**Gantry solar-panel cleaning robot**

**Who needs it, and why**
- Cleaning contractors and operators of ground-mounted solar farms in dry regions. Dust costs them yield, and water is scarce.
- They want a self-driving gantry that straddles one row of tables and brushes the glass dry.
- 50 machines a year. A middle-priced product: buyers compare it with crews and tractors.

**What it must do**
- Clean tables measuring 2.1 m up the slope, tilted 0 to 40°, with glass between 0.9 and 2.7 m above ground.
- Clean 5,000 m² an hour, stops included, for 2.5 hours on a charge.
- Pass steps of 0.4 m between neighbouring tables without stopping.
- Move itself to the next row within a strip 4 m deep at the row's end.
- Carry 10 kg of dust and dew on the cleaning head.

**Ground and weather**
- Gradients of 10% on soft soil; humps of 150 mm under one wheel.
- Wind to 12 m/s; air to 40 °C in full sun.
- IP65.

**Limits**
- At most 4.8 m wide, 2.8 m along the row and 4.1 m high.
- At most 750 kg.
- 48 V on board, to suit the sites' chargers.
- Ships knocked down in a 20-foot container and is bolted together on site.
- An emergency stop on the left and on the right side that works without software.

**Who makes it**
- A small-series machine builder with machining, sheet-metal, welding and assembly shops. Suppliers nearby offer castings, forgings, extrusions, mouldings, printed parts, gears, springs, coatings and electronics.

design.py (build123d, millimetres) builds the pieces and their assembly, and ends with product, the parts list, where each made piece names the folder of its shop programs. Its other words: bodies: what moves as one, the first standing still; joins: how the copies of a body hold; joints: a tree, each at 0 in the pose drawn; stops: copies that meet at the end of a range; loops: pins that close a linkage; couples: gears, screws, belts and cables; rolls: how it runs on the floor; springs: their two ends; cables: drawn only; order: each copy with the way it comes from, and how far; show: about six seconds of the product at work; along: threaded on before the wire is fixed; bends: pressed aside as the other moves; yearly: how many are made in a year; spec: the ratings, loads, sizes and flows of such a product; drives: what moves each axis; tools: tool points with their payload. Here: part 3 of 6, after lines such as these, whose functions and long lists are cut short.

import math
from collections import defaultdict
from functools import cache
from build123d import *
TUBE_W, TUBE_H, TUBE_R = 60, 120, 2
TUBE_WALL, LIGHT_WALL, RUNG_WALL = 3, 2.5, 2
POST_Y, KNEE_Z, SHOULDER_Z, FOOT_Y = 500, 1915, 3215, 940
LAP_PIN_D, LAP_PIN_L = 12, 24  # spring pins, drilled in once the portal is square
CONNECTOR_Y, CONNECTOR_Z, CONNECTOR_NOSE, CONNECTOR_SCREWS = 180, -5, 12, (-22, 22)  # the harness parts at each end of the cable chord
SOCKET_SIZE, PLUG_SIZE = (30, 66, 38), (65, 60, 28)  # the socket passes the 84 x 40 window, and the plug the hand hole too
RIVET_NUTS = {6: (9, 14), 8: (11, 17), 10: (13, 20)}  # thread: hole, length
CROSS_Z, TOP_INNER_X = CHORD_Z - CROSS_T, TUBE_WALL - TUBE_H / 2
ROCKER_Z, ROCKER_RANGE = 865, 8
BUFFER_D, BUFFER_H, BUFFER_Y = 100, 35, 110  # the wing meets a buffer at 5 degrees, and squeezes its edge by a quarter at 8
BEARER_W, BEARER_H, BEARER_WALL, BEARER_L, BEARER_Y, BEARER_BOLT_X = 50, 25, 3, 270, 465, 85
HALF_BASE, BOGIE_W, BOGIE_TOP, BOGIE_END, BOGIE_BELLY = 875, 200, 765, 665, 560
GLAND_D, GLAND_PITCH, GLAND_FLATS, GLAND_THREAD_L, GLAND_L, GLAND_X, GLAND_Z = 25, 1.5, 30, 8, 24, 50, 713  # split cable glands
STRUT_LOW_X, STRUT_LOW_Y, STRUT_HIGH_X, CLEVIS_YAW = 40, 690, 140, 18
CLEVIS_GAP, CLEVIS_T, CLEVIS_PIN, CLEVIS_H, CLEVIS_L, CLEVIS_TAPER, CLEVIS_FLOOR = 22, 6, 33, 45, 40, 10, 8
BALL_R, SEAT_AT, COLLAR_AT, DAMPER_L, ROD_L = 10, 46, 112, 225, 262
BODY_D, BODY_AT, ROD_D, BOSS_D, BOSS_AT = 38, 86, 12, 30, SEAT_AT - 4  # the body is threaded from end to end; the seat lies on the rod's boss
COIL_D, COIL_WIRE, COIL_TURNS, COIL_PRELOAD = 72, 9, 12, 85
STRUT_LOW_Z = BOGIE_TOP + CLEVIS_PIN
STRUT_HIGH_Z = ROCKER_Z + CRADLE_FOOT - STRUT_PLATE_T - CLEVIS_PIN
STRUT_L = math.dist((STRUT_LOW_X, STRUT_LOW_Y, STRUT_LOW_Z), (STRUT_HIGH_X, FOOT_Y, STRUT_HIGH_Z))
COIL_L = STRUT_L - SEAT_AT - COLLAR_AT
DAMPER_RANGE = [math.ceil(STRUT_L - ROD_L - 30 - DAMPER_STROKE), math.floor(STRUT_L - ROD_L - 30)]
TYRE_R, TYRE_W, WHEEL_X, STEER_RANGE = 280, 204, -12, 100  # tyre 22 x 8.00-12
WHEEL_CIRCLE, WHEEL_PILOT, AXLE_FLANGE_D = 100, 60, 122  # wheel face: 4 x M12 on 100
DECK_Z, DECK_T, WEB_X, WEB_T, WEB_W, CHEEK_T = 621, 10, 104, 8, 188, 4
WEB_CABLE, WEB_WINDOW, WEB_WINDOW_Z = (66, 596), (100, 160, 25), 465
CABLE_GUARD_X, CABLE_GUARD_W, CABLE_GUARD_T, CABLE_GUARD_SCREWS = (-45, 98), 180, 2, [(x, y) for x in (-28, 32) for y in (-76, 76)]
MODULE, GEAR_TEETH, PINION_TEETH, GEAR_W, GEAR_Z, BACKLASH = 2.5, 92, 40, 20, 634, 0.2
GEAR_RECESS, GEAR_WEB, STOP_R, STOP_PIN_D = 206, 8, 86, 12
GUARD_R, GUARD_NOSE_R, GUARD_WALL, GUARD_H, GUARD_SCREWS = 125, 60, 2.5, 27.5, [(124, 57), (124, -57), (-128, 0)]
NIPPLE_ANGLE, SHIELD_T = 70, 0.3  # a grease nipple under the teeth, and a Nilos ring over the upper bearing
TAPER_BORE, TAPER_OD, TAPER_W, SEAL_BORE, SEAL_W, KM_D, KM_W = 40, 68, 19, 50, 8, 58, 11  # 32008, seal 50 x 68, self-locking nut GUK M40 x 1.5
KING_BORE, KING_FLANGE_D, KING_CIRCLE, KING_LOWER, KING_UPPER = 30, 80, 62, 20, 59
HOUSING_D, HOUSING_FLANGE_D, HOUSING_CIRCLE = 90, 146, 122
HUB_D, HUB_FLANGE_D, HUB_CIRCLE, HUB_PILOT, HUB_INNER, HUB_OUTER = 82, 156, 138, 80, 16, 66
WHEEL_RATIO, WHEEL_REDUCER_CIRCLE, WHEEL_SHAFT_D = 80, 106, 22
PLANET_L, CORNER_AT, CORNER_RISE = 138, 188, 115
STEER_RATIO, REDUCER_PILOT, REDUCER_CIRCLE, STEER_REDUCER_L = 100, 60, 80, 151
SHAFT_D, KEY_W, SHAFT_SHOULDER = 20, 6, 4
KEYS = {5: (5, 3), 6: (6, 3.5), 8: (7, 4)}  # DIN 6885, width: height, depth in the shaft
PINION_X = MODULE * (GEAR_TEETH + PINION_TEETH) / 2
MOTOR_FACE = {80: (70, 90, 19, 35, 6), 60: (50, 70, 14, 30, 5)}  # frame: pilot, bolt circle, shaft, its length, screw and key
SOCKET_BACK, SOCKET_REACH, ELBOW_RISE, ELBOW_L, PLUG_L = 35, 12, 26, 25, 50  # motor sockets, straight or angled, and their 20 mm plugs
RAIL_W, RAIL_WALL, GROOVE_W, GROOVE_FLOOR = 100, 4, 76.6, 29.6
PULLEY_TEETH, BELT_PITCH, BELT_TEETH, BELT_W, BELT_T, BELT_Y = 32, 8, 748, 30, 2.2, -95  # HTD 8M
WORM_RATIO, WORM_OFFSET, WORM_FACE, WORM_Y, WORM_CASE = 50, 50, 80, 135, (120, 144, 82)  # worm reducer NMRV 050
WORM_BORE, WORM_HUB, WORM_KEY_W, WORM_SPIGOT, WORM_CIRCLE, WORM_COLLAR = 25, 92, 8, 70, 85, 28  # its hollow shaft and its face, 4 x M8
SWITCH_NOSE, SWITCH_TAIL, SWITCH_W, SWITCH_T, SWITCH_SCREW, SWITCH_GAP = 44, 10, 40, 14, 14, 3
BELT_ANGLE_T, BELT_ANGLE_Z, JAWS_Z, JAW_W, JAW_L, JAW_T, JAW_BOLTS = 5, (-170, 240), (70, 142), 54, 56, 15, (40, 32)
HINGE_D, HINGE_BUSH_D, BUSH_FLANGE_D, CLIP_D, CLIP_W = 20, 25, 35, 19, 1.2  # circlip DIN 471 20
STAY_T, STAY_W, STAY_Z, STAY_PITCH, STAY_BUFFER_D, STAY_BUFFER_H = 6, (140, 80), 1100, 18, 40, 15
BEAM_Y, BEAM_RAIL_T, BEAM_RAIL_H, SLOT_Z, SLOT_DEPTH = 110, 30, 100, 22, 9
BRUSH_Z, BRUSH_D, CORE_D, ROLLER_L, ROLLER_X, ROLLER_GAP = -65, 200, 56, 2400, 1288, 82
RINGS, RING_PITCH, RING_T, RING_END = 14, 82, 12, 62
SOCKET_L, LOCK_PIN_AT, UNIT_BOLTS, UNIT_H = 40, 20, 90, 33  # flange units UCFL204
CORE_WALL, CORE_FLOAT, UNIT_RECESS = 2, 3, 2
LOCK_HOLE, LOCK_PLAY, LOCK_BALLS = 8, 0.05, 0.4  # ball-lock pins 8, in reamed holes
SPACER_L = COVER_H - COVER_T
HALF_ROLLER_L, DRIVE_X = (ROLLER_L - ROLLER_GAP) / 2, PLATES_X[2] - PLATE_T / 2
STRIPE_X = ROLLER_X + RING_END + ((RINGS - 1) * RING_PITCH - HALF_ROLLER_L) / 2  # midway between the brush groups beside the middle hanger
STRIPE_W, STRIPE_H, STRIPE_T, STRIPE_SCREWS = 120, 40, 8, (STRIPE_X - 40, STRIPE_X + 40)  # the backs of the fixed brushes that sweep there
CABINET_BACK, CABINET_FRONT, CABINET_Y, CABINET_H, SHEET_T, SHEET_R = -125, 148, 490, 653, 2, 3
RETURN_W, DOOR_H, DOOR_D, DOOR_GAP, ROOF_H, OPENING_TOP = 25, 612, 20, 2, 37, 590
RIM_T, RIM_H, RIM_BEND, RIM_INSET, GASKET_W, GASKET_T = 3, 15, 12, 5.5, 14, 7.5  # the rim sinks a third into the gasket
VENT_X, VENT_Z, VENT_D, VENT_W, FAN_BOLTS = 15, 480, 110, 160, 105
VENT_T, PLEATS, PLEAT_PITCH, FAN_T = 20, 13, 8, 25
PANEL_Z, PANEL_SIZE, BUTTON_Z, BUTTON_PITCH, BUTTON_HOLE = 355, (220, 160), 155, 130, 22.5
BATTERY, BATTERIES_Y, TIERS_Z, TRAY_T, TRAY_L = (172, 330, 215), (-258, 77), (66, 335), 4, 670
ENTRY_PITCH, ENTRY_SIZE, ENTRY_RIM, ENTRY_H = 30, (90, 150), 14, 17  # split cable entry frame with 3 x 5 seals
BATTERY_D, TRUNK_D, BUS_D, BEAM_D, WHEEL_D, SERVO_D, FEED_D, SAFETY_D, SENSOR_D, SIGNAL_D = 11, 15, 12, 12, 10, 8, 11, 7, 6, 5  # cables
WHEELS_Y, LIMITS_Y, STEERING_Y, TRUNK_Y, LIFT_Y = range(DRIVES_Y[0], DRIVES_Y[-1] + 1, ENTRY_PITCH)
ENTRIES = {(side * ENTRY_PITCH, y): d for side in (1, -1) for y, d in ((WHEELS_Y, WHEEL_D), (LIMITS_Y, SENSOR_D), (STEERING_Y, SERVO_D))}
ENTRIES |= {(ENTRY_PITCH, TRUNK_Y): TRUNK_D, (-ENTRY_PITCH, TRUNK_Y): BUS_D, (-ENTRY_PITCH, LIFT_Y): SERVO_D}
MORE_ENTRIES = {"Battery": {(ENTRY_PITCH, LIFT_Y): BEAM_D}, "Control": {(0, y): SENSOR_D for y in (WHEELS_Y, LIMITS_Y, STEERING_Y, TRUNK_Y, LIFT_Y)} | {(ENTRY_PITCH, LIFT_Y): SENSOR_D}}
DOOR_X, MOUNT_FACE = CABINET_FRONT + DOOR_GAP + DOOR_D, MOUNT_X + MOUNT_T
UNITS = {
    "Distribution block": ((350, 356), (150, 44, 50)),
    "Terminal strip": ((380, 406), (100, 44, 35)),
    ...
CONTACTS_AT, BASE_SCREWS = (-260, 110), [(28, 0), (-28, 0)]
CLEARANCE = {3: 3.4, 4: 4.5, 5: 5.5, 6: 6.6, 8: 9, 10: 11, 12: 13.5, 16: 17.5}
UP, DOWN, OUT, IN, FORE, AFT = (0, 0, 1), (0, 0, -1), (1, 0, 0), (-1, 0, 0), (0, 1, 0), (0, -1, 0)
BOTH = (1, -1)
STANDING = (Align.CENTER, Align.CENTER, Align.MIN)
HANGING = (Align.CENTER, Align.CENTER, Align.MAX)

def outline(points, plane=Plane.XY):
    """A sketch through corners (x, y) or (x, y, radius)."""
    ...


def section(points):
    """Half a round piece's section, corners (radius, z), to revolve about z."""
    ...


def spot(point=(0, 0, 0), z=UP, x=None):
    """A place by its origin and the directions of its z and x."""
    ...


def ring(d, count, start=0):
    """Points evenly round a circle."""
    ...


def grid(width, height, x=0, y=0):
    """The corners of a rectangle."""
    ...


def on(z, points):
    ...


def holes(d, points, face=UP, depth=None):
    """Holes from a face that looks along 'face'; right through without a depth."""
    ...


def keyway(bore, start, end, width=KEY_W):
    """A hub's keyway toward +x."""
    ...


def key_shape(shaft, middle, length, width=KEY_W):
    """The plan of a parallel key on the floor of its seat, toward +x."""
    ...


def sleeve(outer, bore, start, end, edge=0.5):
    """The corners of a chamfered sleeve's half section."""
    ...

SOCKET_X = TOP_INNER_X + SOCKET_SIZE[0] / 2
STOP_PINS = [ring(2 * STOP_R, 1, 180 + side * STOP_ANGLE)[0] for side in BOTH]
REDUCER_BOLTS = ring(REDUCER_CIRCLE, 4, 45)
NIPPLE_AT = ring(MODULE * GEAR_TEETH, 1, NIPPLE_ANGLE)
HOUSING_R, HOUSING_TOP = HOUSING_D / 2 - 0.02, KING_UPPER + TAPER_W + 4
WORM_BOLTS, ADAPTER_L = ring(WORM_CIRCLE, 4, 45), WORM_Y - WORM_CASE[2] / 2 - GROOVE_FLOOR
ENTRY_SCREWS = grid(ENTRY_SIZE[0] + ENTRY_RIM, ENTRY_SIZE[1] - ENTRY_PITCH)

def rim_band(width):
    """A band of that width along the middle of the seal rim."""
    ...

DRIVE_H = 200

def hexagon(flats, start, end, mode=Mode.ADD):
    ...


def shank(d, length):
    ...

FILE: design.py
def make_rivet_nut(d):
    """Flush-headed."""
    hole, length = RIVET_NUTS[d]
    with BuildPart() as nut:
        revolve(section(sleeve(hole, d, -length, 0, 0.3)))
    return nut.part


def make_shoulder_screw():
    """ISO 7379, shoulder 10 x 12, thread M8."""
    with BuildPart() as screw:
        revolve(section([*shank(8, 25), (4, -12), (5, -12), (5, 0), (7.5, 0), (8, 0.5), (8, 6.4), (7.4, 7), (0, 7)]))
        hexagon(5, 3.5, 7, Mode.SUBTRACT)
    return screw.part


RAIL_SLEEVE_L, BEARER_HOLLOW = 2 * GROOVE_FLOOR - RAIL_WALL, BEARER_H - 2 * BEARER_WALL


def make_sleeve(outer, bore, length):
    """A washer, a spacer, a sleeve between a tube's walls or a stop."""
    with BuildPart() as spacer:
        revolve(section(sleeve(outer, bore, 0, length, 0.2)))
    return spacer.part


def make_dowel(d, length):
    r = d / 2
    with BuildPart() as pin:
        revolve(section([(0, 0), (r - 1, 0), (r, 1), (r, length - 1), (r - 1, length), (0, length)]))
    return pin.part


def make_spring_pin():
    """Driven home; it hangs from z = 0."""
    with BuildPart() as pin:
        revolve(section(sleeve(LAP_PIN_D, 7.5, -LAP_PIN_L, 0, 0.8)))
        Box(LAP_PIN_D, 1, 2 * LAP_PIN_L, align=(Align.MIN, Align.CENTER, Align.CENTER), mode=Mode.SUBTRACT)
    return pin.part


def make_grease_nipple():
    with BuildPart() as nipple:
        revolve(section([*shank(6, 5.5), (3, 0), (3, 3), (2, 4), (2, 6), (3.25, 7.5), (2, 10), (0, 10)]))
        hexagon(7, 0, 3)
    return nipple.part


def make_key(length, shaft=SHAFT_D, width=KEY_W):
    """Drawn where it lies in its shaft along z."""
    with BuildPart() as key:
        extrude(key_shape(shaft, 0, length, width), KEYS[width][0])
    return key.part


def make_circlip():
    with BuildPart() as clip:
        with BuildSketch():
            with Locations((-0.7, 0)):
                Circle(12.6)
            with Locations((12, 0)):
                RectangleRounded(5, 10, 2)
            Circle(CLIP_D / 2, mode=Mode.SUBTRACT)
            Rectangle(20, 2, align=(Align.MIN, Align.CENTER), mode=Mode.SUBTRACT)
        extrude(amount=CLIP_W)
    return clip.part


def make_lock_nut():
    """Slotted, with a crimped collar that holds its nylon ring."""
    b, r, body = TAPER_BORE / 2, KM_D / 2, KM_W - 3
    with BuildPart() as nut:
        revolve(section([(b, 0), (25, 0), (r, 2), (r, body), (25, body), (25, KM_W - 1), (24, KM_W), (b + 1.5, KM_W), (b + 1.5, KM_W - 0.6), (b, KM_W - 0.6)]))
        with PolarLocations(r, 4):
            Box(5, 6, 2 * KM_W, mode=Mode.SUBTRACT)
    return nut.part


def make_ring_nut(d, flats, height):
    with BuildPart() as nut:
        hexagon(flats, 0, height)
        Hole(d / 2)
    return nut.part


def make_set_screw():
    with BuildPart() as screw:
        revolve(section([(0, -6), (2.4, -6), (3, -5.4), (3, 0), (0, 0)]))
        hexagon(3, -3, 0, Mode.SUBTRACT)
    return screw.part


def make_slot_nut():
    """z = 0 bears under the slot's lips."""
    with BuildPart() as nut:
        Box(20, 15, 5.5, align=HANGING)
        Box(20, 7.8, 2, align=STANDING)
        Hole(3)
    return nut.part


def make_standoff():
    with BuildPart() as standoff:
        Cylinder(2.1, 10, align=STANDING)
        Hole(1.5)
    return standoff.part


# ---------------------------------------------------------------- Bought: bearings, seals, wheels and struts


def make_ring(bore, outer, width):
    """One ring of a ball bearing."""
    with BuildPart() as race:
        revolve(section(sleeve(outer, bore, 0, width, 0.3)))
    return race.part


def make_taper_cone():
    """Inner ring with its rollers; its large face on z = 0."""
    with BuildPart() as cone:
        revolve(section([(20.5, 0), (27, 0), (31, 3), (27, TAPER_W - 1), (24, TAPER_W), (20.5, TAPER_W), (20, TAPER_W - 0.5), (20, 0.5)]))
    return cone.part


def make_taper_cup():
    with BuildPart() as cup:
        revolve(section([(30.67, 4.5), (TAPER_OD / 2, 4.5), (TAPER_OD / 2, TAPER_W - 0.5), (33.5, TAPER_W), (26.8, TAPER_W)]))
    return cup.part


def make_shaft_seal():
    a, b = SEAL_BORE / 2, TAPER_OD / 2
    with BuildPart() as seal:
        revolve(section([(a + 1, 0), (b, 0), (b, SEAL_W - 1), (b - 2, SEAL_W - 1), (b - 2, 2), (a + 3, 2), (a + 2, 6), (a, 5), (a, 4)]))
    return seal.part


def make_nilos_ring():
    """Clamped on a cone's large face, z = 0; its rim runs on the cup."""
    b, r, t = TAPER_BORE / 2, 33, SHIELD_T
    with BuildPart() as shield:
        revolve(section([(b, 0), (29, 0), (r - t, -2), (r - t, -4.45), (r, -4.45), (r, t - 2), (29, t), (b, t)]))
    return shield.part


def make_v_ring():
    b, h = HOUSING_FLANGE_D / 2, BOGIE_END - DECK_Z - DECK_T - GUARD_H
    with BuildPart() as seal:
        revolve(section([(b - 0.3, 2.6), (b + 5.5, 0), (b + 6.5, 0), (b + 6.5, 0.6), (b + 2.5, 3), (b + 6.5, 3), (b + 6.5, h), (b - 0.3, h)]))
    return seal.part


RIM_R, RIM_W, RIM_FLANGE_R = 152, 168, 169


def make_tyre():
    r, w, bead = TYRE_R, TYRE_W / 2, RIM_W / 2
    with BuildPart() as tyre:
        with BuildSketch(Plane.XZ):
            with BuildLine():
                Polyline((RIM_FLANGE_R, bead), (RIM_R, bead), (RIM_R, bead - 12), (RIM_FLANGE_R, bead - 12))
                ThreePointArc((RIM_FLANGE_R, bead), (212, w), (252, 84))
                ThreePointArc((252, 84), (273, 44), (r, 0))
                ThreePointArc((RIM_FLANGE_R, bead - 12), (212, w - 9), (245, 76))
                ThreePointArc((245, 76), (261, 40), (r - 13, 0))
                mirror(about=Plane.XZ)
            make_face()
            with Locations([(r - z * z / 272, z) for z in (-54, -18, 18, 54)]):
                Rectangle(11, 6, mode=Mode.SUBTRACT)  # tread grooves
        revolve()
        with PolarLocations(0, 30):
            with Locations([Pos(263, 0, side * 73) * Rot(0, -side * 30, 0) for side in BOTH]):
                Box(12, 8, 28, mode=Mode.SUBTRACT)  # shoulder notches
    return tyre.part


def make_rim():
    w = RIM_W / 2
    half = [(WHEEL_PILOT / 2 + 0.1, 2), (130, 2), (130, 40), (RIM_R - 3, 52), (RIM_R - 3, w + 3), (RIM_FLANGE_R - 4, w + 3), (RIM_FLANGE_R - 3, w + 9), (RIM_FLANGE_R, w + 9),
            (RIM_FLANGE_R, w), (RIM_R, w), (RIM_R, 50), (133, 38)]
    with BuildPart() as rim:
        revolve(section(half + [(r, -z) for r, z in half[::-1]]))
        holes(CLEARANCE[12], on(0, ring(WHEEL_CIRCLE, 4, 45)))
        holes(30, on(0, ring(195, 8, 22.5)))
        with Locations(spot((-140, 0, -45), (0.6, 0, -0.8))):
            Cylinder(6, 34, align=STANDING)  # valve
    return rim.part


def make_hub_plug():
    with BuildPart() as plug:
        revolve(section([(0, -3), (17, -3), (18, 0), (15.04, 0), (15.04, 8), (13, 8), (13, 0), (0, 0)]))
    return plug.part


def make_rocker_buffer():
    with BuildPart() as buffer:
        Cone(BUFFER_D / 2 + 6, BUFFER_D / 2, BUFFER_H, align=STANDING)
        Cylinder(5, 16, align=HANGING)
    return buffer.part


def make_stay_buffer():
    with BuildPart() as buffer:
        Cylinder(STAY_BUFFER_D / 2, STAY_BUFFER_H, align=STANDING)
        Cylinder(4, 18, align=HANGING)
    return buffer.part


def strut_eye():
    with Locations(Rot(90, 0, 0)):
        Cylinder(14, 10)
    Sphere(BALL_R + 0.05, mode=Mode.SUBTRACT)


def make_damper_rod():
    """Origin in the lower eye."""
    with BuildPart() as rod:
        revolve(section([(0, 12), (5, 12), (7, 20), (7, BOSS_AT - 10), (BOSS_D / 2, BOSS_AT - 6), (BOSS_D / 2, BOSS_AT), (ROD_D / 2, BOSS_AT), (ROD_D / 2, ROD_L), (0, ROD_L)]))
        strut_eye()
    return rod.part


def make_damper_body():
    """Origin in the upper eye."""
    r, bore = BODY_D / 2, ROD_D / 2 + 0.05
    with BuildPart() as body:
        revolve(section([(0, -12), (5, -12), (8, -20), (8, -30), (14, -36), (14, 6 - BODY_AT), (r, -BODY_AT), (r, -DAMPER_L), (bore, -DAMPER_L), (bore, -30), (0, -30)]))
        strut_eye()
    return body.part


def make_damper_ball():
    with BuildPart() as ball:
        Sphere(BALL_R)
        with Locations(Rot(90, 0, 0)):
            Cylinder(6, CLEVIS_GAP)
        holes(8.05, [(0, 0, 0)], FORE)
    return ball.part


def spring_plate(bore):
    """The spring stands on z = 0."""
    r = COIL_D / 2
    revolve(section([(bore / 2, -8), (r - 4, -8), (r + 3, -4), (r + 3, 0), (r - COIL_WIRE - 1, 0), (r - COIL_WIRE - 2, 4), (bore / 2, 4)]))


def make_spring_collar():
    with BuildPart() as collar:
        spring_plate(BODY_D)
    return collar.part


def make_spring_seat():
    """Slotted: it slides onto the rod from the side, and the spring then holds its recess down on the boss."""
    with BuildPart() as seat:
        spring_plate(ROD_D + 0.5)
        Box(COIL_D, ROD_D + 0.5, COIL_D, align=(Align.MIN, Align.CENTER, Align.CENTER), mode=Mode.SUBTRACT)
        with Locations((0, 0, BOSS_AT - SEAT_AT)):
            Cylinder(BOSS_D / 2 + 0.05, 8, align=HANGING, mode=Mode.SUBTRACT)
    return seat.part


# ---------------------------------------------------------------- Bought: motors, reducers and belts


def motor_bolts(frame):
    return ring(MOTOR_FACE[frame][1], 4, 45)


def make_motor(frame, length, elbow=None):
    """Stator, brake and encoder in their case; the flange's face on z = 0. The socket stands toward +x; an angled one then turns toward elbow."""
    pilot, circle, shaft, _, screw = MOTOR_FACE[frame]
    notch = 2 * (frame / 2 - circle / 8**0.5 + screw + 0.5)
    with BuildPart() as motor:
        with BuildSketch():
            RectangleRounded(frame, frame, 4)
        extrude(amount=-8)
        with BuildSketch():
            Rectangle(frame, frame)
            with Locations(grid(frame, frame)):
                RectangleRounded(notch, notch, screw, mode=Mode.SUBTRACT)
        extrude(amount=20 - length)
        revolve(section([(0, 3), (pilot / 2, 3), (pilot / 2, 0), (0.4 * frame, -8), (0.4 * frame, 20 - length), (0.47 * frame, 20 - length), (0.44 * frame, 3 - length), (0.38 * frame, -length), (0, -length)]))
        with Locations(spot((frame / 2, 0, SOCKET_BACK - length), OUT)):
            Cylinder(9, ELBOW_RISE + 10 if elbow else SOCKET_REACH, align=STANDING)
        if elbow:
            with Locations(spot((frame / 2 + ELBOW_RISE, 0, SOCKET_BACK - length), elbow)):
                Cylinder(8, ELBOW_L, align=STANDING)
        revolve(section(rotor_section(frame, length, 0.05)), mode=Mode.SUBTRACT)
        holes(CLEARANCE[screw], on(0, motor_bolts(frame)), UP, 8)
    return motor.part


def rotor_section(frame, length, gap=0):
    """Shaft, magnet drum, then the brake's and the encoder's journal."""
    _, _, shaft, reach, _ = MOTOR_FACE[frame]
    r, drum, a, b = shaft / 2 + gap, 0.26 * frame + 8 * gap, -18 + 4 * gap, -0.55 * length - 4 * gap
    return [(0, reach), (r, reach), (r, a), (drum, a), (drum, b), (r, b), (r, 10 - length - gap), (0, 10 - length - gap)]


def make_motor_rotor(frame, length):
    _, _, shaft, reach, key = MOTOR_FACE[frame]
    with BuildPart() as rotor:
        revolve(section(rotor_section(frame, length)))
        extrude(key_shape(shaft, reach - 13, 22, key), key)
    return rotor.part


def input_section(frame, reach, gap=0):
    """A reducer's keyed hub and sun shaft or worm, from the motor's face."""
    _, _, shaft, length, _ = MOTOR_FACE[frame]
    hub, sun = shaft / 2 + 7 + gap, 10 + gap
    bore = [(0, 0), (hub - 3, 0), (hub - 3, 6 - gap), (hub, 6 - gap)] if gap else [(0, length + 1), (shaft / 2, length + 1), (shaft / 2, 6), (hub, 6)]
    return [*bore, (hub, length + 6 + gap), (sun, length + 6 + gap), (sun, reach + gap), (0, reach + gap)]


def make_reducer_input(frame, reach):
    _, _, shaft, length, key = MOTOR_FACE[frame]
    with BuildPart() as coupling:
        revolve(section(input_section(frame, reach)))
        keyway(shaft, 0, length, key)
    return coupling.part


def motor_seat(frame, reach, place):
    """Cuts a reducer's motor flange; place is the motor's."""
    pilot, _, _, _, screw = MOTOR_FACE[frame]
    revolve(place * section(input_section(frame, reach, 0.05)), Plane(place).location.z_axis, mode=Mode.SUBTRACT)
    with Locations(place):
        Cylinder(pilot / 2 + 0.02, 4, align=STANDING, mode=Mode.SUBTRACT)
        with Locations(motor_bolts(frame)):
            Cylinder(screw / 2, 14, align=STANDING, mode=Mode.SUBTRACT)


def planet_section(shaft, front, back, gap=0):
    """A reducer's output shaft and planet carrier, from its mounting face."""
    r = shaft / 2 + gap
    return [(0, front), (r, front), (r, SHAFT_SHOULDER), (r + 3, SHAFT_SHOULDER), (r + 3, gap - 30), (34 + gap, gap - 30), (34 + gap, -52 - gap), (r, -52 - gap), (r, back - gap), (0, back - gap)]


PLANET_BACK, PLANET_SHAFT = -56, 32


def make_planetary(frame, length):
    with BuildPart() as case:
        revolve(section([(0, 3), (REDUCER_PILOT / 2, 3), (REDUCER_PILOT / 2, 0), (47, 0), (47, -22), (45, -24), (45, -length), (0, -length)]))
        with BuildSketch(Plane.XY.offset(-length)):
            RectangleRounded(92, 92, 10)
        extrude(amount=46)
        revolve(section(planet_section(SHAFT_D, 10, PLANET_BACK - 0.2, 0.05)), mode=Mode.SUBTRACT)
        holes(6, on(0, REDUCER_BOLTS), UP, 14)
        motor_seat(frame, length + PLANET_BACK - 0.2, Pos(0, 0, -length))
    return case.part


def make_planetary_output():
    with BuildPart() as shaft:
        revolve(section(planet_section(SHAFT_D, PLANET_SHAFT, PLANET_BACK)))
        extrude(key_shape(SHAFT_D, 18, 25), KEY_W)
        holes(6, [(0, 0, PLANET_SHAFT)], UP, 16)
    return shaft.part


CORNER_MOTOR = spot((CORNER_RISE, 0, -CORNER_AT), IN, UP)
CORNER_REACH = CORNER_RISE - WHEEL_SHAFT_D / 2 - 0.2


def make_wheel_planet_stage():
    """Mounting face on z = 0; +x is up."""
    with BuildPart() as case:
        with BuildSketch():
            RectangleRounded(98, 98, 12)
        extrude(amount=-40)
        Cylinder(48, PLANET_L, align=HANGING)
        Cylinder(HUB_PILOT / 2, 3, align=STANDING)
        revolve(section(planet_section(WHEEL_SHAFT_D, 10, -PLANET_L - 1, 0.05)), mode=Mode.SUBTRACT)
        holes(8, on(0, ring(WHEEL_REDUCER_CIRCLE, 4, 45)), UP, 18)
    return case.part


def make_wheel_bevel_stage():
    near, far = -PLANET_L, PLANET_L - 2 * CORNER_AT
    with BuildPart() as case:
        extrude(outline([(-62, near, 4), (-62, near - 22, 8), (38, far, 8), (62, far), (62, near)], Plane.XZ), 50, both=True)
        with BuildSketch(Plane.YZ.offset(62)):
            with Locations((0, -CORNER_AT)):
                RectangleRounded(92, 92, 14)
        extrude(amount=CORNER_RISE - 62)
        Cylinder(WHEEL_SHAFT_D / 2 + 0.05, CORNER_AT + 13, align=HANGING, mode=Mode.SUBTRACT)
        motor_seat(80, CORNER_REACH + 1, CORNER_MOTOR)
    return case.part


def make_wheel_reducer_output():
    with BuildPart() as shaft:
        revolve(section(planet_section(WHEEL_SHAFT_D, 52, -CORNER_AT - 12)))
        extrude(key_shape(WHEEL_SHAFT_D, 34, 32), KEY_W)
    return shaft.part


WORM_MOTOR, WORM_REACH = spot((WORM_FACE, WORM_OFFSET, 0), IN, UP), WORM_FACE + 40


def worm_wheel_section(gap=0):
    bore, hub, r, rim, end = 0 if gap else WORM_BORE / 2, 20 + gap, WORM_OFFSET - 10.2 + gap, 12 + gap, WORM_HUB / 2
    return [(bore, end), (hub, end), (hub, rim), (r, rim), (r, -rim), (hub, -rim), (hub, -end), (bore, -end)]


def make_worm_case():
    """Origin in the middle of its hollow shaft, which lies along z; the motor lies toward +x. Both faces are alike."""
    length, height, width = WORM_CASE
    with BuildPart() as case:
        with BuildSketch():
            with Locations((0, (height - length) / 2)):
                RectangleRounded(length, height, 6)
        extrude(amount=width / 2, both=True)
        Cylinder(WORM_SPIGOT / 2 - 0.02, width + 5)
        with Locations(WORM_MOTOR):
            Box(64, 64, WORM_FACE - length / 2, align=STANDING)
        revolve(section(worm_wheel_section(0.05)), mode=Mode.SUBTRACT)
        for side in BOTH:
            holes(8, on(side * width / 2, WORM_BOLTS), (0, 0, side), 12)
        holes(36, [(0, -length / 2, 0)], AFT, 6)  # oil plug's recess
        motor_seat(60, WORM_REACH, WORM_MOTOR)
    return case.part


def make_worm_wheel():
    with BuildPart() as wheel:
        revolve(section(worm_wheel_section()))
        keyway(WORM_BORE, -WORM_HUB / 2, WORM_HUB / 2, WORM_KEY_W)
    return wheel.part

def make_pulley(r, teeth, width, hub, flange_d=0):
    """Toothed, from z = 0; a hub stands below it."""
    with BuildPart() as pulley:
        with BuildSketch():
            Circle(r)
            with PolarLocations(r - 0.8, teeth):
                Circle(1.95 * r / teeth, mode=Mode.SUBTRACT)
        extrude(amount=width)
        if flange_d:
            with Locations((0, 0, 0), (0, 0, width - 1.5)):
                Cylinder(flange_d / 2, 1.5, align=STANDING)
        if hub:
            Cylinder(13.25, hub, align=HANGING)
        Hole(SHAFT_D / 2)
        keyway(SHAFT_D, -hub, width)
    return pulley.part


def make_belt(first, second, apart, width, t):
    """Round two pulleys, the second along +x."""
    lean = math.asin((first - second) / apart)
    with BuildPart() as belt:
        with BuildSketch():
            for grow, mode in ((t, Mode.ADD), (0, Mode.SUBTRACT)):
                a, b = first + grow, second + grow
                Circle(a, mode=mode)
                with Locations((apart, 0)):
                    Circle(b, mode=mode)
                s, c = math.sin(lean), math.cos(lean)
                Polygon((a * s, -a * c), (apart + b * s, -b * c), (apart + b * s, b * c), (a * s, a * c), align=None, mode=mode)
        extrude(amount=width / 2, both=True)
    return belt.part


def make_belt_jaw():
    """Its lands lie on the belt angle. Slotted, so that the draw screw can tension the belt; bored along y for it."""
    with BuildPart() as jaw:
        with BuildSketch():
            RectangleRounded(JAW_W, JAW_L, 2)
            with Locations(grid(*JAW_BOLTS)):
                SlotOverall(12, CLEARANCE[5], rotation=90, mode=Mode.SUBTRACT)
        extrude(amount=JAW_T)
        Box(BELT_W + 0.4, JAW_L, BELT_T, align=STANDING, mode=Mode.SUBTRACT)
        holes(CLEARANCE[6], [(0, 0, 7 + BELT_T)], FORE)
    return jaw.part


def make_flange_housing():
    with BuildPart() as housing:
        extrude(outline([(0, -68, 12), (34, 0, 30), (0, 68, 12), (-34, 0, 30)]), 11)
        with Locations([(0, side * UNIT_BOLTS / 2) for side in BOTH]):
            Cylinder(12, 11, align=STANDING)
        Cylinder(30, 25, align=STANDING)
        revolve(section([(0, 0), (16.05, 0), (16.05, 7.95), (21.05, 7.95), (21.05, 22.05), (16.05, 22.05), (16.05, 25), (0, 25)]), mode=Mode.SUBTRACT)
        holes(12, [(0, side * UNIT_BOLTS / 2, 0) for side in BOTH])
    return housing.part


SET_SCREW_Z = UNIT_H - 4


def make_flange_insert():
    with BuildPart() as insert:
        revolve(section([(10, UNIT_RECESS), (16, UNIT_RECESS), (16, 8), (21, 8), (21, 22), (16, 22), (16, UNIT_H), (10, UNIT_H)]))
        holes(6, [(0, -16, SET_SCREW_Z)], AFT, 8)
    return insert.part


def make_roller_half():
    """An aluminium core with a plug in each end. The plugs' sockets are open toward +y, so that it drops off its spindles when both pins are pulled."""
    core, tip, b, l, plug = CORE_D / 2, BRUSH_D / 2, SHAFT_D / 2 + 0.05, HALF_ROLLER_L, SOCKET_L + 6
    tufts = [p for z in (RING_END + k * RING_PITCH for k in range(RINGS)) for p in ((core, z - 3), (tip, z - RING_T / 2), (tip, z + RING_T / 2), (core, z + 3))]
    with BuildPart() as half:
        revolve(section([(5, 0), (core, 0), *tufts, (core, l), (5, l), (5, l - plug), (core - CORE_WALL, l - plug), (core - CORE_WALL, plug), (5, plug)]))
        with BuildSketch(Plane.XY, Plane.XY.offset(l - SOCKET_L)):
            Circle(b)
            Rectangle(2 * b, BRUSH_D, align=(Align.CENTER, Align.MIN))
        extrude(amount=SOCKET_L, mode=Mode.SUBTRACT)
        holes(LOCK_HOLE, [(0, 0, l - LOCK_PIN_AT)], OUT)
        with BuildSketch(Plane.YZ):  # the idle end floats on its pin
            with Locations((0, LOCK_PIN_AT)):
                SlotCenterToCenter(CORE_FLOAT, LOCK_HOLE, rotation=90)
        extrude(amount=core, both=True, mode=Mode.SUBTRACT)
    return half.part


def make_stripe_brush():
    """Its back lies on z = 0, against a beam rail; y is up from the rail's lower slot. The fibres end level with the roller's cloth."""
    foot, tip = SLOT_Z - BEAM_RAIL_H / 2, SLOT_Z + BRUSH_Z - BRUSH_D / 2
    with BuildPart() as brush:
        with Locations((0, foot, 0)):
            Box(STRIPE_W, STRIPE_H, STRIPE_T, align=(Align.CENTER, Align.MIN, Align.MIN))
        with Locations((0, foot, 1.5)):
            Box(STRIPE_W, foot - tip, 5, align=(Align.CENTER, Align.MAX, Align.MIN))
        holes(CLEARANCE[6], [(x - STRIPE_X, 0, 0) for x in STRIPE_SCREWS])
    return brush.part


def make_lock_pin():
    """Ball-lock pin; z = 0 lies on the core. Its button lets the balls sink into the shank."""
    r = (LOCK_HOLE - LOCK_PLAY) / 2
    with BuildPart() as pin:
        revolve(section([*shank(2 * r, CORE_D + 8), (r, -CORE_D - 3), (r + LOCK_BALLS, -CORE_D - 2), (r, -CORE_D - 1), (r, 0), (6.5, 0), (5, 6), (7, 10), (7, 13), (0, 14)]))
    return pin.part


# ---------------------------------------------------------------- Bought: electrics and cabinet fittings


def make_antenna(d, height):
    with BuildPart() as antenna:
        revolve(section([(0, 0), (d / 2, 0), (d / 2, height, 8), (0, height)]))
        holes(10, [(0, 0, 0)], DOWN, 15)
    return antenna.part


def plug_shape(play=0, mode=Mode.ADD):
    """A harness plug along x, its nose beyond x = 0, with a catch on each side."""
    length, w, h = PLUG_SIZE
    with Locations((CONNECTOR_NOSE - length / 2, 0, 0)):
        Box(length, w + play, h + play, mode=mode)
    with Locations((CONNECTOR_NOSE / 2, 0, 0)):
        Box(3 + play, w + 1 + play, 10 + play, mode=mode)


def make_harness_plug():
    """The girder's half; its leads leave at its back."""
    with BuildPart() as plug:
        plug_shape()
    return plug.part


def make_harness_socket():
    """A side frame's half, on the floor of its top bar. Origin in the middle of its mouth."""
    floor = TUBE_WALL - TUBE_W / 2 - CONNECTOR_Z
    with BuildPart() as socket:
        with Locations((0, 0, floor)):
            Box(*SOCKET_SIZE, align=(Align.MIN, Align.CENTER, Align.MIN))
        plug_shape(0.1, Mode.SUBTRACT)
        holes(4, [(SOCKET_X - TOP_INNER_X, y, floor) for y in CONNECTOR_SCREWS], DOWN, 7.5)
    return socket.part


def make_cable_gland(bore):
    """z = 0 lies on the wall."""
    r = GLAND_D / 2
    with BuildPart() as gland:
        revolve(section([(0, -GLAND_THREAD_L), (r, -GLAND_THREAD_L), (r, 2), (r + 1.5, 2), (r + 1.5, GLAND_L - 5), (r - 3, GLAND_L), (0, GLAND_L)]))
        hexagon(GLAND_FLATS, 0, 5)
        Hole(bore / 2)
    return gland.part


def make_switch():
    """Inductive; it senses toward +x."""
    with BuildPart() as switch:
        with Locations((-SWITCH_TAIL, 0)):
            Box(SWITCH_TAIL + SWITCH_NOSE, SWITCH_W, SWITCH_T, align=(Align.MIN, Align.CENTER, Align.MIN))
        holes(CLEARANCE[4], [(0, side * SWITCH_SCREW, 0) for side in BOTH])
    return switch.part


def make_beam_sensor(width):
    """Screwed over both slots of a beam rail; it looks toward -y."""
    with BuildPart() as sensor:
        Box(width, 80, 30, align=STANDING)
        with Locations(spot((0, -40, 15), AFT)):
            Cylinder(11, 8, align=STANDING)
        with Locations([(0, side * SLOT_Z, 30) for side in BOTH]):
            CounterBoreHole(CLEARANCE[6] / 2, 5.5, 26)
    return sensor.part


def make_entry_frame():
    with BuildPart() as frame:
        with BuildSketch():
            RectangleRounded(*(side + 2 * ENTRY_RIM for side in ENTRY_SIZE), 8)
            Rectangle(*ENTRY_SIZE, mode=Mode.SUBTRACT)
        extrude(amount=ENTRY_H)
        holes(6, on(0, ENTRY_SCREWS), DOWN, ENTRY_H - 1)
    return frame.part


def make_entry_seals(cabinet):
    with BuildPart() as seals:
        Box(*ENTRY_SIZE, ENTRY_H, align=STANDING)
        for (x, y), d in (ENTRIES | MORE_ENTRIES[cabinet]).items():
            holes(d, [(x, y - STEERING_Y, 0)])
    return seals.part


def make_cable_clip():
    """Holds a 12 mm cable along y against z = 0."""
    with BuildPart() as clip:
        with BuildSketch(Plane.XZ):
            with Locations((0, 8)):
                Circle(8)
            Rectangle(22, 3, align=(Align.MIN, Align.MIN))
            with Locations((0, 8)):
                Circle(6.1, mode=Mode.SUBTRACT)
        extrude(amount=7, both=True)
        holes(CLEARANCE[3], [(16, 0, 0)])
    return clip.part


def make_grommet(hole, wall):
    r = hole / 2
    with BuildPart() as grommet:
        revolve(section([(r - 3, 2), (r + 3, 2), (r + 3, 0), (r, 0), (r, -wall), (r + 1, -wall), (r, -wall - 2), (r - 3, -wall - 2)]))
    return grommet.part


def vent_frame():
    """In a sketch: the frame of a 120 fan or filter."""
    RectangleRounded(120, 120, 6)
    Circle(VENT_D / 2, mode=Mode.SUBTRACT)
    with Locations(grid(FAN_BOLTS, FAN_BOLTS)):
        Circle(CLEARANCE[4] / 2, mode=Mode.SUBTRACT)


def make_vent_filter():
    """Its pleats pass the cooling air, and shed dust and water."""
    with BuildPart() as vent:
        with BuildSketch():
            vent_frame()
            with GridLocations(PLEAT_PITCH, 0, PLEATS, 1):
                Rectangle(1, VENT_D + 2)
        extrude(amount=VENT_T)
    return vent.part


def make_fan():
    """Draws 80 m3/h in through its filter, and out through the far one. With the walls that carries off 37 W/K:
    at rated load and in full sun, 320 W, the inside stays below 49 C on a day of 40 C."""
    with BuildPart() as fan:
        with BuildSketch():
            vent_frame()
            Circle(22)
            for turn in range(0, 180, 30):
                Rectangle(116, 4, rotation=turn)
        extrude(amount=FAN_T)
    return fan.part


def make_door_gasket():
    """At its free height."""
    with BuildPart() as gasket:
        extrude(rim_band(GASKET_W), GASKET_T)
    return gasket.part


def hinge_leaf(near, far, knuckles):
    """A weld-on leaf from x = near to far beside its pin, which stands on the z axis."""
    with Locations(((near + far) / 2, 3.5, 0)):
        Box(abs(far - near), 7, 60)
    for z, height in knuckles:
        with Locations((0, 0, z)):
            Cylinder(7, height)
        with Locations((near / 2, 3.5, z)):
            Box(abs(near), 7, height)
    Hole(3.03)


def make_fixed_leaf():
    with BuildPart() as leaf:
        hinge_leaf(-7.5, -30, [(20, 20), (-20, 20)])
    return leaf.part


def make_door_leaf():
    with BuildPart() as leaf:
        hinge_leaf(7.5, 23, [(0, 19.8)])
    return leaf.part


def make_door_pin():
    with BuildPart() as pin:
        revolve(section([*shank(6, 60), (3, 0), (5.5, 0), (5, 3), (0, 4)]))
    return pin.part


LATCH_L, CAM_T = DOOR_D + DOOR_GAP + SHEET_T, 4


def make_latch_body():
    """z = 0 lies on the door's face, +z outside."""
    with BuildPart() as body:
        revolve(section([(6.05, 0.2 - LATCH_L), (10, 0.2 - LATCH_L), (10, 0), (15, 0), (14, 5), (8.1, 5), (8.1, -4.05), (6.05, -4.05)]))
    return body.part


def make_latch_spindle():
    with BuildPart() as spindle:
        revolve(section([(0, -LATCH_L), (6, -LATCH_L), (6, -4), (8, -4), (8, 0), (0, 0)]))
        Box(7, 7, 4, align=STANDING)
        with Locations((0, 0, -LATCH_L)):
            Box(8, 8, CAM_T - 0.2, align=HANGING)
        holes(5, [(0, 0, -LATCH_L)], DOWN, 10)
    return spindle.part


def make_latch_cam():
    with BuildPart() as cam:
        with BuildSketch():
            with Locations((14, 0)):
                RectangleRounded(48, 20, 6)
            Rectangle(8.05, 8.05, mode=Mode.SUBTRACT)
        extrude(amount=-CAM_T)
        for side in BOTH:  # ramps that draw the door onto its gasket
            extrude(outline([(side * 2, 0), (side * 11, 0), (side * 11, 0.3 - CAM_T)], Plane.YZ.offset(12)), 30, dir=OUT, mode=Mode.SUBTRACT)
    return cam.part


def make_button(cap_d, cap_h):
    """For a 22 mm hole; z = 0 lies on the door's face."""
    r = cap_d / 2
    with BuildPart() as button:
        revolve(section([(0, -44), (10, -44), (10, -16), (11, -16), (11, 0), (15, 0), (15, 6), (12, 7), (12, cap_h - 8), (r, cap_h - 7), (r, cap_h - 2), (r - 4, cap_h), (0, cap_h)]))
    return button.part


def make_touch_panel():
    w, h = PANEL_SIZE
    with BuildPart() as panel:
        with BuildSketch():
            RectangleRounded(w, h, 5)
            Rectangle(w - 30, h - 34, mode=Mode.SUBTRACT)
        extrude(amount=6)
        with BuildSketch(Plane.XY.offset(4)):
            RectangleRounded(w - 20, h - 20, 2)
        extrude(amount=-40)
        with Locations([(x, y, -SHEET_T - 1.5) for x, y in grid(w / 2, h - 20)]):
            Box(12, 2, 3)  # spring catches
        with Locations([(side * w / 4, h / 2 + 5, 0) for side in BOTH]):
            Box(30, 14, 8, align=STANDING)  # hinge lugs for a sun shade
    return panel.part


def make_touch_glass():
    with BuildPart() as glass:
        with Locations((0, 0, 4)):
            Box(PANEL_SIZE[0] - 33, PANEL_SIZE[1] - 37, 1.5, align=STANDING)
    return glass.part


def make_lidar():
    """Its base on z = 0; it looks all round through the tapered top of its case."""
    with BuildPart() as lidar:
        revolve(section([(0, 0), (40, 0), (40, 24), (34, 26), (31, 46), (28, 50), (0, 50)]))
        holes(5, on(0, BASE_SCREWS), DOWN, 12)
    return lidar.part


def make_charging_contacts():
    with BuildPart() as block:
        Box(150, 70, 20, align=STANDING)
        with Locations([(0, side * 18, 20) for side in BOTH]):
            Box(130, 16, 5, align=STANDING)
        holes(5, on(0, BASE_SCREWS), DOWN, 12)
    return block.part


def make_unit(name):
    """A case with two ears, and a row of terminals on its front."""
    w, h, depth = UNITS[name][1]
    with BuildPart() as unit:
        with BuildSketch():
            RectangleRounded(w, h, 3)
        extrude(amount=depth - 8)
        Box(w - 6, 18, depth, align=STANDING)
        Box(w + 28, 18, 4, align=STANDING)
        holes(CLEARANCE[4], [(side * (w / 2 + 7), 0, 0) for side in BOTH])
    return unit.part


DRIVE_W, DRIVE_D = 44, 165


def make_servo_drive():
    """Its two motor plugs point down."""
    with BuildPart() as drive:
        Box(DRIVE_W, DRIVE_H, DRIVE_D, align=STANDING)
        Box(DRIVE_W, DRIVE_H + 48, 4, align=STANDING)
        with Locations([(0, -DRIVE_H / 2, side * ENTRY_PITCH - MOUNT_FACE) for side in BOTH]):
            Box(24, 24, 30)
        with Locations([(DRIVE_W / 2, 0, z) for z in range(14, 70, 10)]):
            Box(16, DRIVE_H, 5, mode=Mode.SUBTRACT)  # cooling fins
        holes(CLEARANCE[4], [(0, side * (DRIVE_H / 2 + 18), 0) for side in BOTH])
    return drive.part


POLE_X, POLE_Y, POLE_H, POLE_R = 50, 120, 14, (10, 9)


def make_battery():
    """Group 31 case, standing on z = 0, with a groove for its strap. The thicker pole, toward +y, is plus."""
    d, w, h = BATTERY
    with BuildPart() as battery:
        Box(d, w, h, align=STANDING)
        chamfer(battery.edges(), 5)
        with Locations((0, 0, h)):
            Box(d, 30.4, 4, mode=Mode.SUBTRACT)
        chamfer(battery.edges().filter_by(Axis.Y).filter_by(lambda e: abs(e.center().Z - h + 2) < 0.1), 1)
        for side, r in zip(BOTH, POLE_R):
            with Locations((POLE_X, side * POLE_Y, h)):
                Cylinder(r, POLE_H, align=STANDING)
    return battery.part


# ---------------------------------------------------------------- Where the copies sit, what holds them, and their order

# Welds are fillets: MAG on the steel bogies and cradles, TIG on the aluminium portal and cabinets and on the stainless fork.
# The cabinets' seams are welded all along. Screws in tapped holes and rivet nuts go in with medium threadlocker.
places, bodies = defaultdict(list), defaultdict(list, portal=[])
joins, joints, loops, stops, couples, springs, bends, drives, wheels = ([] for _ in range(9))


def numbers(vector):
    return [round(v, 4) for v in Vector(vector)]


class Bench:
    """A sub-assembly: pieces are placed in its frame, and go on in the order in which they are put."""

    def __init__(self, name, frame, body):
        self.name, self.frame, self.body, self.steps = name, frame, body, []

    def point(self, p):
        return numbers((self.frame * Pos(p)).position)

    def way(self, v):
        return numbers((Vector(self.point(Vector(v) * 1000)) - Vector(self.point((0, 0, 0)))).normalized())

    def copy(self, piece, place, body=None):
        places[piece].append(self.frame * place)
        name = f"{piece}-{len(places[piece])}"
        bodies[body or self.body].append(name)
        return name

    def step(self, copies, come=None, travel=60, path=(), **how):
        if path:
            how["path"] = [numbers(Vector(self.way(way)) * length) for way, length in path]
        self.steps.append({"put": copies, **({"from": self.way(come), "travel": travel} if come else {}), **how})

    def put(self, piece, place, come=None, travel=60, body=None, **held):
        """One copy; held names its joins, such as weld=[other, ...]."""
        name = self.copy(piece, place, body)
        self.step([name], come, travel)
        joins.extend([name, other, kind] for kind, others in held.items() for other in others)
        return name

    def fasten(self, piece, points, face, body=None, travel=None):
        """Screws or nuts that bear on a face which looks along 'face'."""
        names = [self.copy(piece, spot(p, face), body) for p in points]
        self.step(names, face, travel or (float(piece.rpartition("x")[2]) + 2 if piece[-1].isdigit() and "x" in piece.split()[-1] else 14))
        return names

    def bolt(self, piece, points, face, grip, body=None):
        """Screws with lock nuts on the far side of their grip."""
        self.fasten(piece, points, face, body)
        self.fasten("Nut " + piece.split()[-1].partition("x")[0], [Vector(p) - Vector(face) * grip for p in points], -Vector(face), body, float(piece.rpartition("x")[2]) - grip + 3)

    def rivet_nuts(self, d, points, face, wall):
        for point in points:
            self.put(f"Rivet nut M{d}", spot(point, face), face, RIVET_NUTS[d][1] + 5, crimp=[wall])

    def grommet(self, size, point, face, wall):
        self.put(f"Grommet {size}", spot(point, face), face, 15, snap=[wall])

    def part(self, name, place=Location(), body=None):
        return Bench(f"{self.name} {name}", self.frame * place, body or self.body)

    def fit(self, part, come=None, travel=60, **how):
        self.steps.append({"group": part.name, "steps": part.steps})
        self.step([f"@{part.name}"], come, travel, **how)

    def joint(self, name, kind, parent, child, at, axis, **more):
        joints.append({"name": name, "type": kind, "on": parent, "moves": child, "at": self.point(at), "axis": self.way(axis), **more})

    def bearing(self, size, place, inner_body, outer_body, come, travel=40):
        """Both rings of a bearing; gives the inner and the outer."""
        rings = [self.copy(f"Bearing {size} {name}", place, body) for name, body in (("inner", inner_body), ("outer", outer_body))]
        self.step(rings, come, travel)
        return rings


def axis_of(place):
    return numbers(place.z_axis.direction)


def fit_motor(bench, name, kind, frame, place, coupling, joint, output, ratio):
    """A motor on its reducer's flange; its rotor turns ratio times as fast as the joint of the reducer's output."""
    rotor, back = f"{name} rotor", -Vector(axis_of(place))
    pair = [bench.copy(f"{kind} motor", place), bench.copy(f"{kind} motor rotor", place, rotor)]
    bench.step(pair, back, 40)
    bench.fasten("Screw M6x20" if frame == 80 else "Screw M5x20", [(place * Pos(x, y, -8)).position for x, y in motor_bolts(frame)], back)
    bench.joint(rotor, "hinge", bench.body, rotor, place.position, axis_of(place))
    couples.append({"follows": rotor, "drive": joint, "ratio": ratio, "between": [coupling, output], "unit": True})
    return pair


def end_screw(bench, place, body):
    """An end washer with its screw, on the face at place."""
    bench.put("End washer", place, axis_of(place), 10, body)
    bench.fasten("Countersunk M6x16", [(place * Pos(0, 0, 5)).position], axis_of(place), body)


def cartridge(bench, housing, shaft, first, second, turning, shield=0):
    """A shaft in two taper bearings, with seal and lock nut; along the bench's z. Gives housing and shaft."""
    case = bench.put(housing, Location())
    a = bench.bearing("32008", Pos(0, 0, first), turning, bench.body, DOWN)
    b = bench.bearing("32008", spot((0, 0, second + TAPER_W), DOWN), turning, bench.body, UP, 50)
    bench.put("Shaft seal", Pos(0, 0, first - SEAL_W), DOWN, 15, press=[case])
    pin = bench.put(shaft, Location(), DOWN, 110, turning, press=[a[0], b[0]])
    joins.extend([cup, case, "press"] for cup in (a[1], b[1]))
    if shield:
        bench.put("Nilos ring", Pos(0, 0, second + TAPER_W), UP, 30, turning)
    bench.put("Lock nut", Pos(0, 0, second + TAPER_W + shield), UP, 30, turning)
    return case, pin


def wheel_module(bench, name):
    """King pin, carrier, both drives and the wheel, under one end of a bogie."""
    carrier, wheel, pinion, steer = f"{name} carrier", f"{name} wheel", f"{name} pinion", f"{name} steering"
    deck_top, axle_at = DECK_Z + DECK_T, (0, 0, TYRE_R)
    king = bench.part("king pin", Pos(0, 0, deck_top))
    housing, _ = cartridge(king, "King housing", "King pin", KING_LOWER, KING_UPPER, carrier, SHIELD_T)
    king.put("V-ring", Pos(0, 0, GUARD_H), DOWN, 45, press=[housing])
    bench.fit(king, DOWN, 70)
    bench.put("Gear guard", Pos(0, 0, deck_top), DOWN, 60, carrier)
    ring_gear = bench.part("gear")
    gear = ring_gear.put("Steering gear", Pos(0, 0, GEAR_Z))
    for x, y in STOP_PINS:
        ring_gear.put("Stop pin", Pos(x, y, GEAR_Z), UP, 25, press=[gear])
    bench.fit(ring_gear, DOWN, 40)
    bench.fasten("Screw M8x30", on(GEAR_Z + GEAR_W - GEAR_WEB, ring(HOUSING_CIRCLE, 6)), DOWN)

    fork = bench.part("carrier", body=carrier)
    deck = fork.put("Carrier deck", Pos(0, 0, DECK_Z))
    web_at = spot((WEB_X + WEB_T, 0, TYRE_R), IN, AFT)
    web = fork.put("Carrier web", web_at, DOWN, 20, weld=[deck])
    for side in BOTH:
        fork.put("Carrier cheek", spot((0, side * (WEB_W + CHEEK_T) / 2 + CHEEK_T / 2, DECK_Z), AFT), (0, side, 0), 40, weld=[deck, web])
    fork.put("Stop pin", Pos(-STOP_R, 0, DECK_Z), UP, 20, press=[deck])
    fork.fasten("Grease nipple", on(DECK_Z, NIPPLE_AT), DOWN)
    face, phase = Pos(PINION_X, 0, DECK_Z), Rot(0, 0, 180 / PINION_TEETH)
    motor_at = spot((PINION_X, 0, DECK_Z - STEER_REDUCER_L), UP, FORE)
    unit = [fork.copy("Steering reducer", face), fork.copy("Steering reducer input", motor_at, f"{steer} rotor"), fork.copy("Steering reducer output", face * phase, pinion)]
    fork.step(unit, DOWN, 50)
    fork.fasten("Countersunk M6x20", [(PINION_X + x, y, deck_top) for x, y in REDUCER_BOLTS], UP)
    small = fork.put("Steering pinion", Pos(PINION_X, 0, GEAR_Z) * phase, UP, 40, pinion)
    end_screw(fork, Pos(PINION_X, 0, GEAR_Z + GEAR_W), pinion)
    bench.joint(steer, "hinge", bench.body, carrier, (0, 0, DECK_Z), UP, range=[-STEER_RANGE, STEER_RANGE])
    bench.joint(pinion, "hinge", carrier, pinion, face.position, UP)
    couples.append({"follows": pinion, "drive": steer, "ratio": GEAR_TEETH / PINION_TEETH, "between": [small, gear]})
    motor = fit_motor(fork, steer, "Steering", 60, motor_at, unit[1], pinion, unit[2], STEER_RATIO)
    drives.append({"joint": steer, "by": motor, "rated": 120, "peak": 240, "speed": 30})
    bench.fit(fork, DOWN, 50)
    bench.fasten("Screw M8x20", on(DECK_Z, ring(KING_CIRCLE, 6, 30)), DOWN, carrier)
    bench.fasten("Tapping screw 4.2x22", on(DECK_Z, GUARD_SCREWS), DOWN, carrier)
    for side, d in zip(BOTH, (SERVO_D, WHEEL_D)):
        bench.fasten(f"Cable gland {d}", [(WEB_X + WEB_T, side * WEB_CABLE[0], WEB_CABLE[1])], OUT, carrier)
    guard_z = DECK_Z - SPACER_L - CABLE_GUARD_T
    bench.fasten("Cover spacer", on(DECK_Z, CABLE_GUARD_SCREWS), DOWN, carrier)
    bench.put("Cable guard", Pos(0, 0, guard_z), DOWN, 20, carrier)
    bench.fasten("Screw M5x40", on(guard_z, CABLE_GUARD_SCREWS), DOWN, carrier)
    bench.put("Pin cap", Pos(0, 0, deck_top + HOUSING_TOP), UP, 70, press=[housing])

    drive = bench.part("wheel drive", body=carrier)
    face = spot(web_at.position, IN, UP)
    motor_at = face * CORNER_MOTOR * Rot(0, 0, -90)  # its plug lies beside the steering reducer
    unit = [drive.copy("Wheel reducer", face), drive.copy("Wheel reducer bevel", face), drive.copy("Wheel reducer input", motor_at, f"{wheel} rotor"), drive.copy("Wheel reducer output", face, wheel)]
    drive.step(unit)
    bench.joint(wheel, "hinge", carrier, wheel, axle_at, OUT)
    motor = fit_motor(drive, wheel, "Wheel", 80, motor_at, unit[2], wheel, unit[3], WHEEL_RATIO)
    drives.append({"joint": wheel, "by": motor, "rated": 120, "peak": 240, "speed": 171, "brake": True})
    bench.fit(drive, OUT, 70)
    bench.fasten("Countersunk M8x20", [(WEB_X, y, TYRE_R + z) for y, z in ring(WHEEL_REDUCER_CIRCLE, 4, 45)], IN, carrier)
    hub = bench.part("hub", spot(axle_at, OUT, UP), carrier)
    _, axle = cartridge(hub, "Hub housing", "Axle", HUB_INNER, HUB_OUTER, wheel)
    hub.put("Hub plug", Pos(0, 0, WHEEL_X - 6), DOWN, 15, wheel, press=[axle])
    bench.fit(hub, IN, 70)
    bench.fasten("Screw M8x20", [(WEB_X - 12, y, TYRE_R + z) for y, z in ring(HUB_CIRCLE, 4)], IN, carrier)
    pair = [bench.copy(piece, spot((WHEEL_X, 0, TYRE_R), OUT, UP), wheel) for piece in ("Rim", "Tyre")]
    bench.step(pair, IN, 220)
    bench.fasten("Bolt M12x16", [(WHEEL_X - 2, y, TYRE_R + z) for y, z in ring(WHEEL_CIRCLE, 4, 45)], IN, wheel)
    wheels.append([wheel, pair[1]])


def strut(bench, name, bogie, across, along):
    """A coil-over damper between a clevis on the bogie and one under the cradle."""
    low, high = Vector(across * STRUT_LOW_X, along * STRUT_LOW_Y, STRUT_LOW_Z), Vector(across * STRUT_HIGH_X, along * FOOT_Y, STRUT_HIGH_Z)
    yaw = math.radians(CLEVIS_YAW)
    heading, pin = Vector(across * math.sin(yaw), along * math.cos(yaw)), Vector(across * math.cos(yaw), -along * math.sin(yaw))
    axis, body, rod = (high - low).normalized(), f"{name} body", f"{name} rod"
    for eye, up, holder in ((low, Vector(UP), bogie), (high, Vector(DOWN), "portal")):
        bench.put("Clevis", spot(eye - up * CLEVIS_PIN, up, heading), up, 10, holder)
        bench.fasten("Screw M10x20", [eye - up * (CLEVIS_PIN - CLEVIS_FLOOR)], up, holder, 45)
    frame = spot(low, axis, pin.cross(axis).normalized())
    unit = Bench(name, bench.frame * frame, body)
    balls = [unit.copy("Damper ball", frame.inverse() * spot(eye, UP, heading), holder) for eye, holder in ((low, bogie), (high, "portal"))]
    unit.step([unit.copy("Damper body", Pos(0, 0, STRUT_L)), unit.copy("Damper rod", Location(), rod), *balls])
    unit.step([unit.copy("Spring seat", Pos(0, 0, SEAT_AT), rod)], path=[(UP, 5), (IN, COIL_D)])
    spring = unit.put("Strut spring", Pos(0, 0, SEAT_AT), UP, STRUT_L - SEAT_AT + 20)
    unit.put("Spring collar", spot((0, 0, STRUT_L - COLLAR_AT), DOWN), UP, COLLAR_AT + 25)
    bench.fit(unit, heading, 40)
    for eye, holder in ((low, bogie), (high, "portal")):
        bench.bolt("Screw M8x45", [eye + pin * (CLEVIS_GAP / 2 + CLEVIS_T)], pin, CLEVIS_GAP + 2 * CLEVIS_T, holder)
    bench.joint(f"{name} eye", "ball", "portal", body, high, axis, range={"tilt": [-25, 25], "lean": [-25, 25], "turn": [-5, 5]})
    bench.joint(name, "slide", body, rod, low, axis, range=DAMPER_RANGE)
    loops.append({"between": [rod, bogie], "type": "ball", "at": bench.point(low), "axis": bench.way(pin)})
    springs.append({"copy": spring, "from": [rod, unit.point((0, 0, SEAT_AT))], "to": [body, unit.point((0, 0, SEAT_AT + COIL_L))]})


def upright(x, z=ROCKER_Z):
    """Place of a plate that stands along the row, its thickness from x outward."""
    return spot((x, 0, z), OUT, FORE)
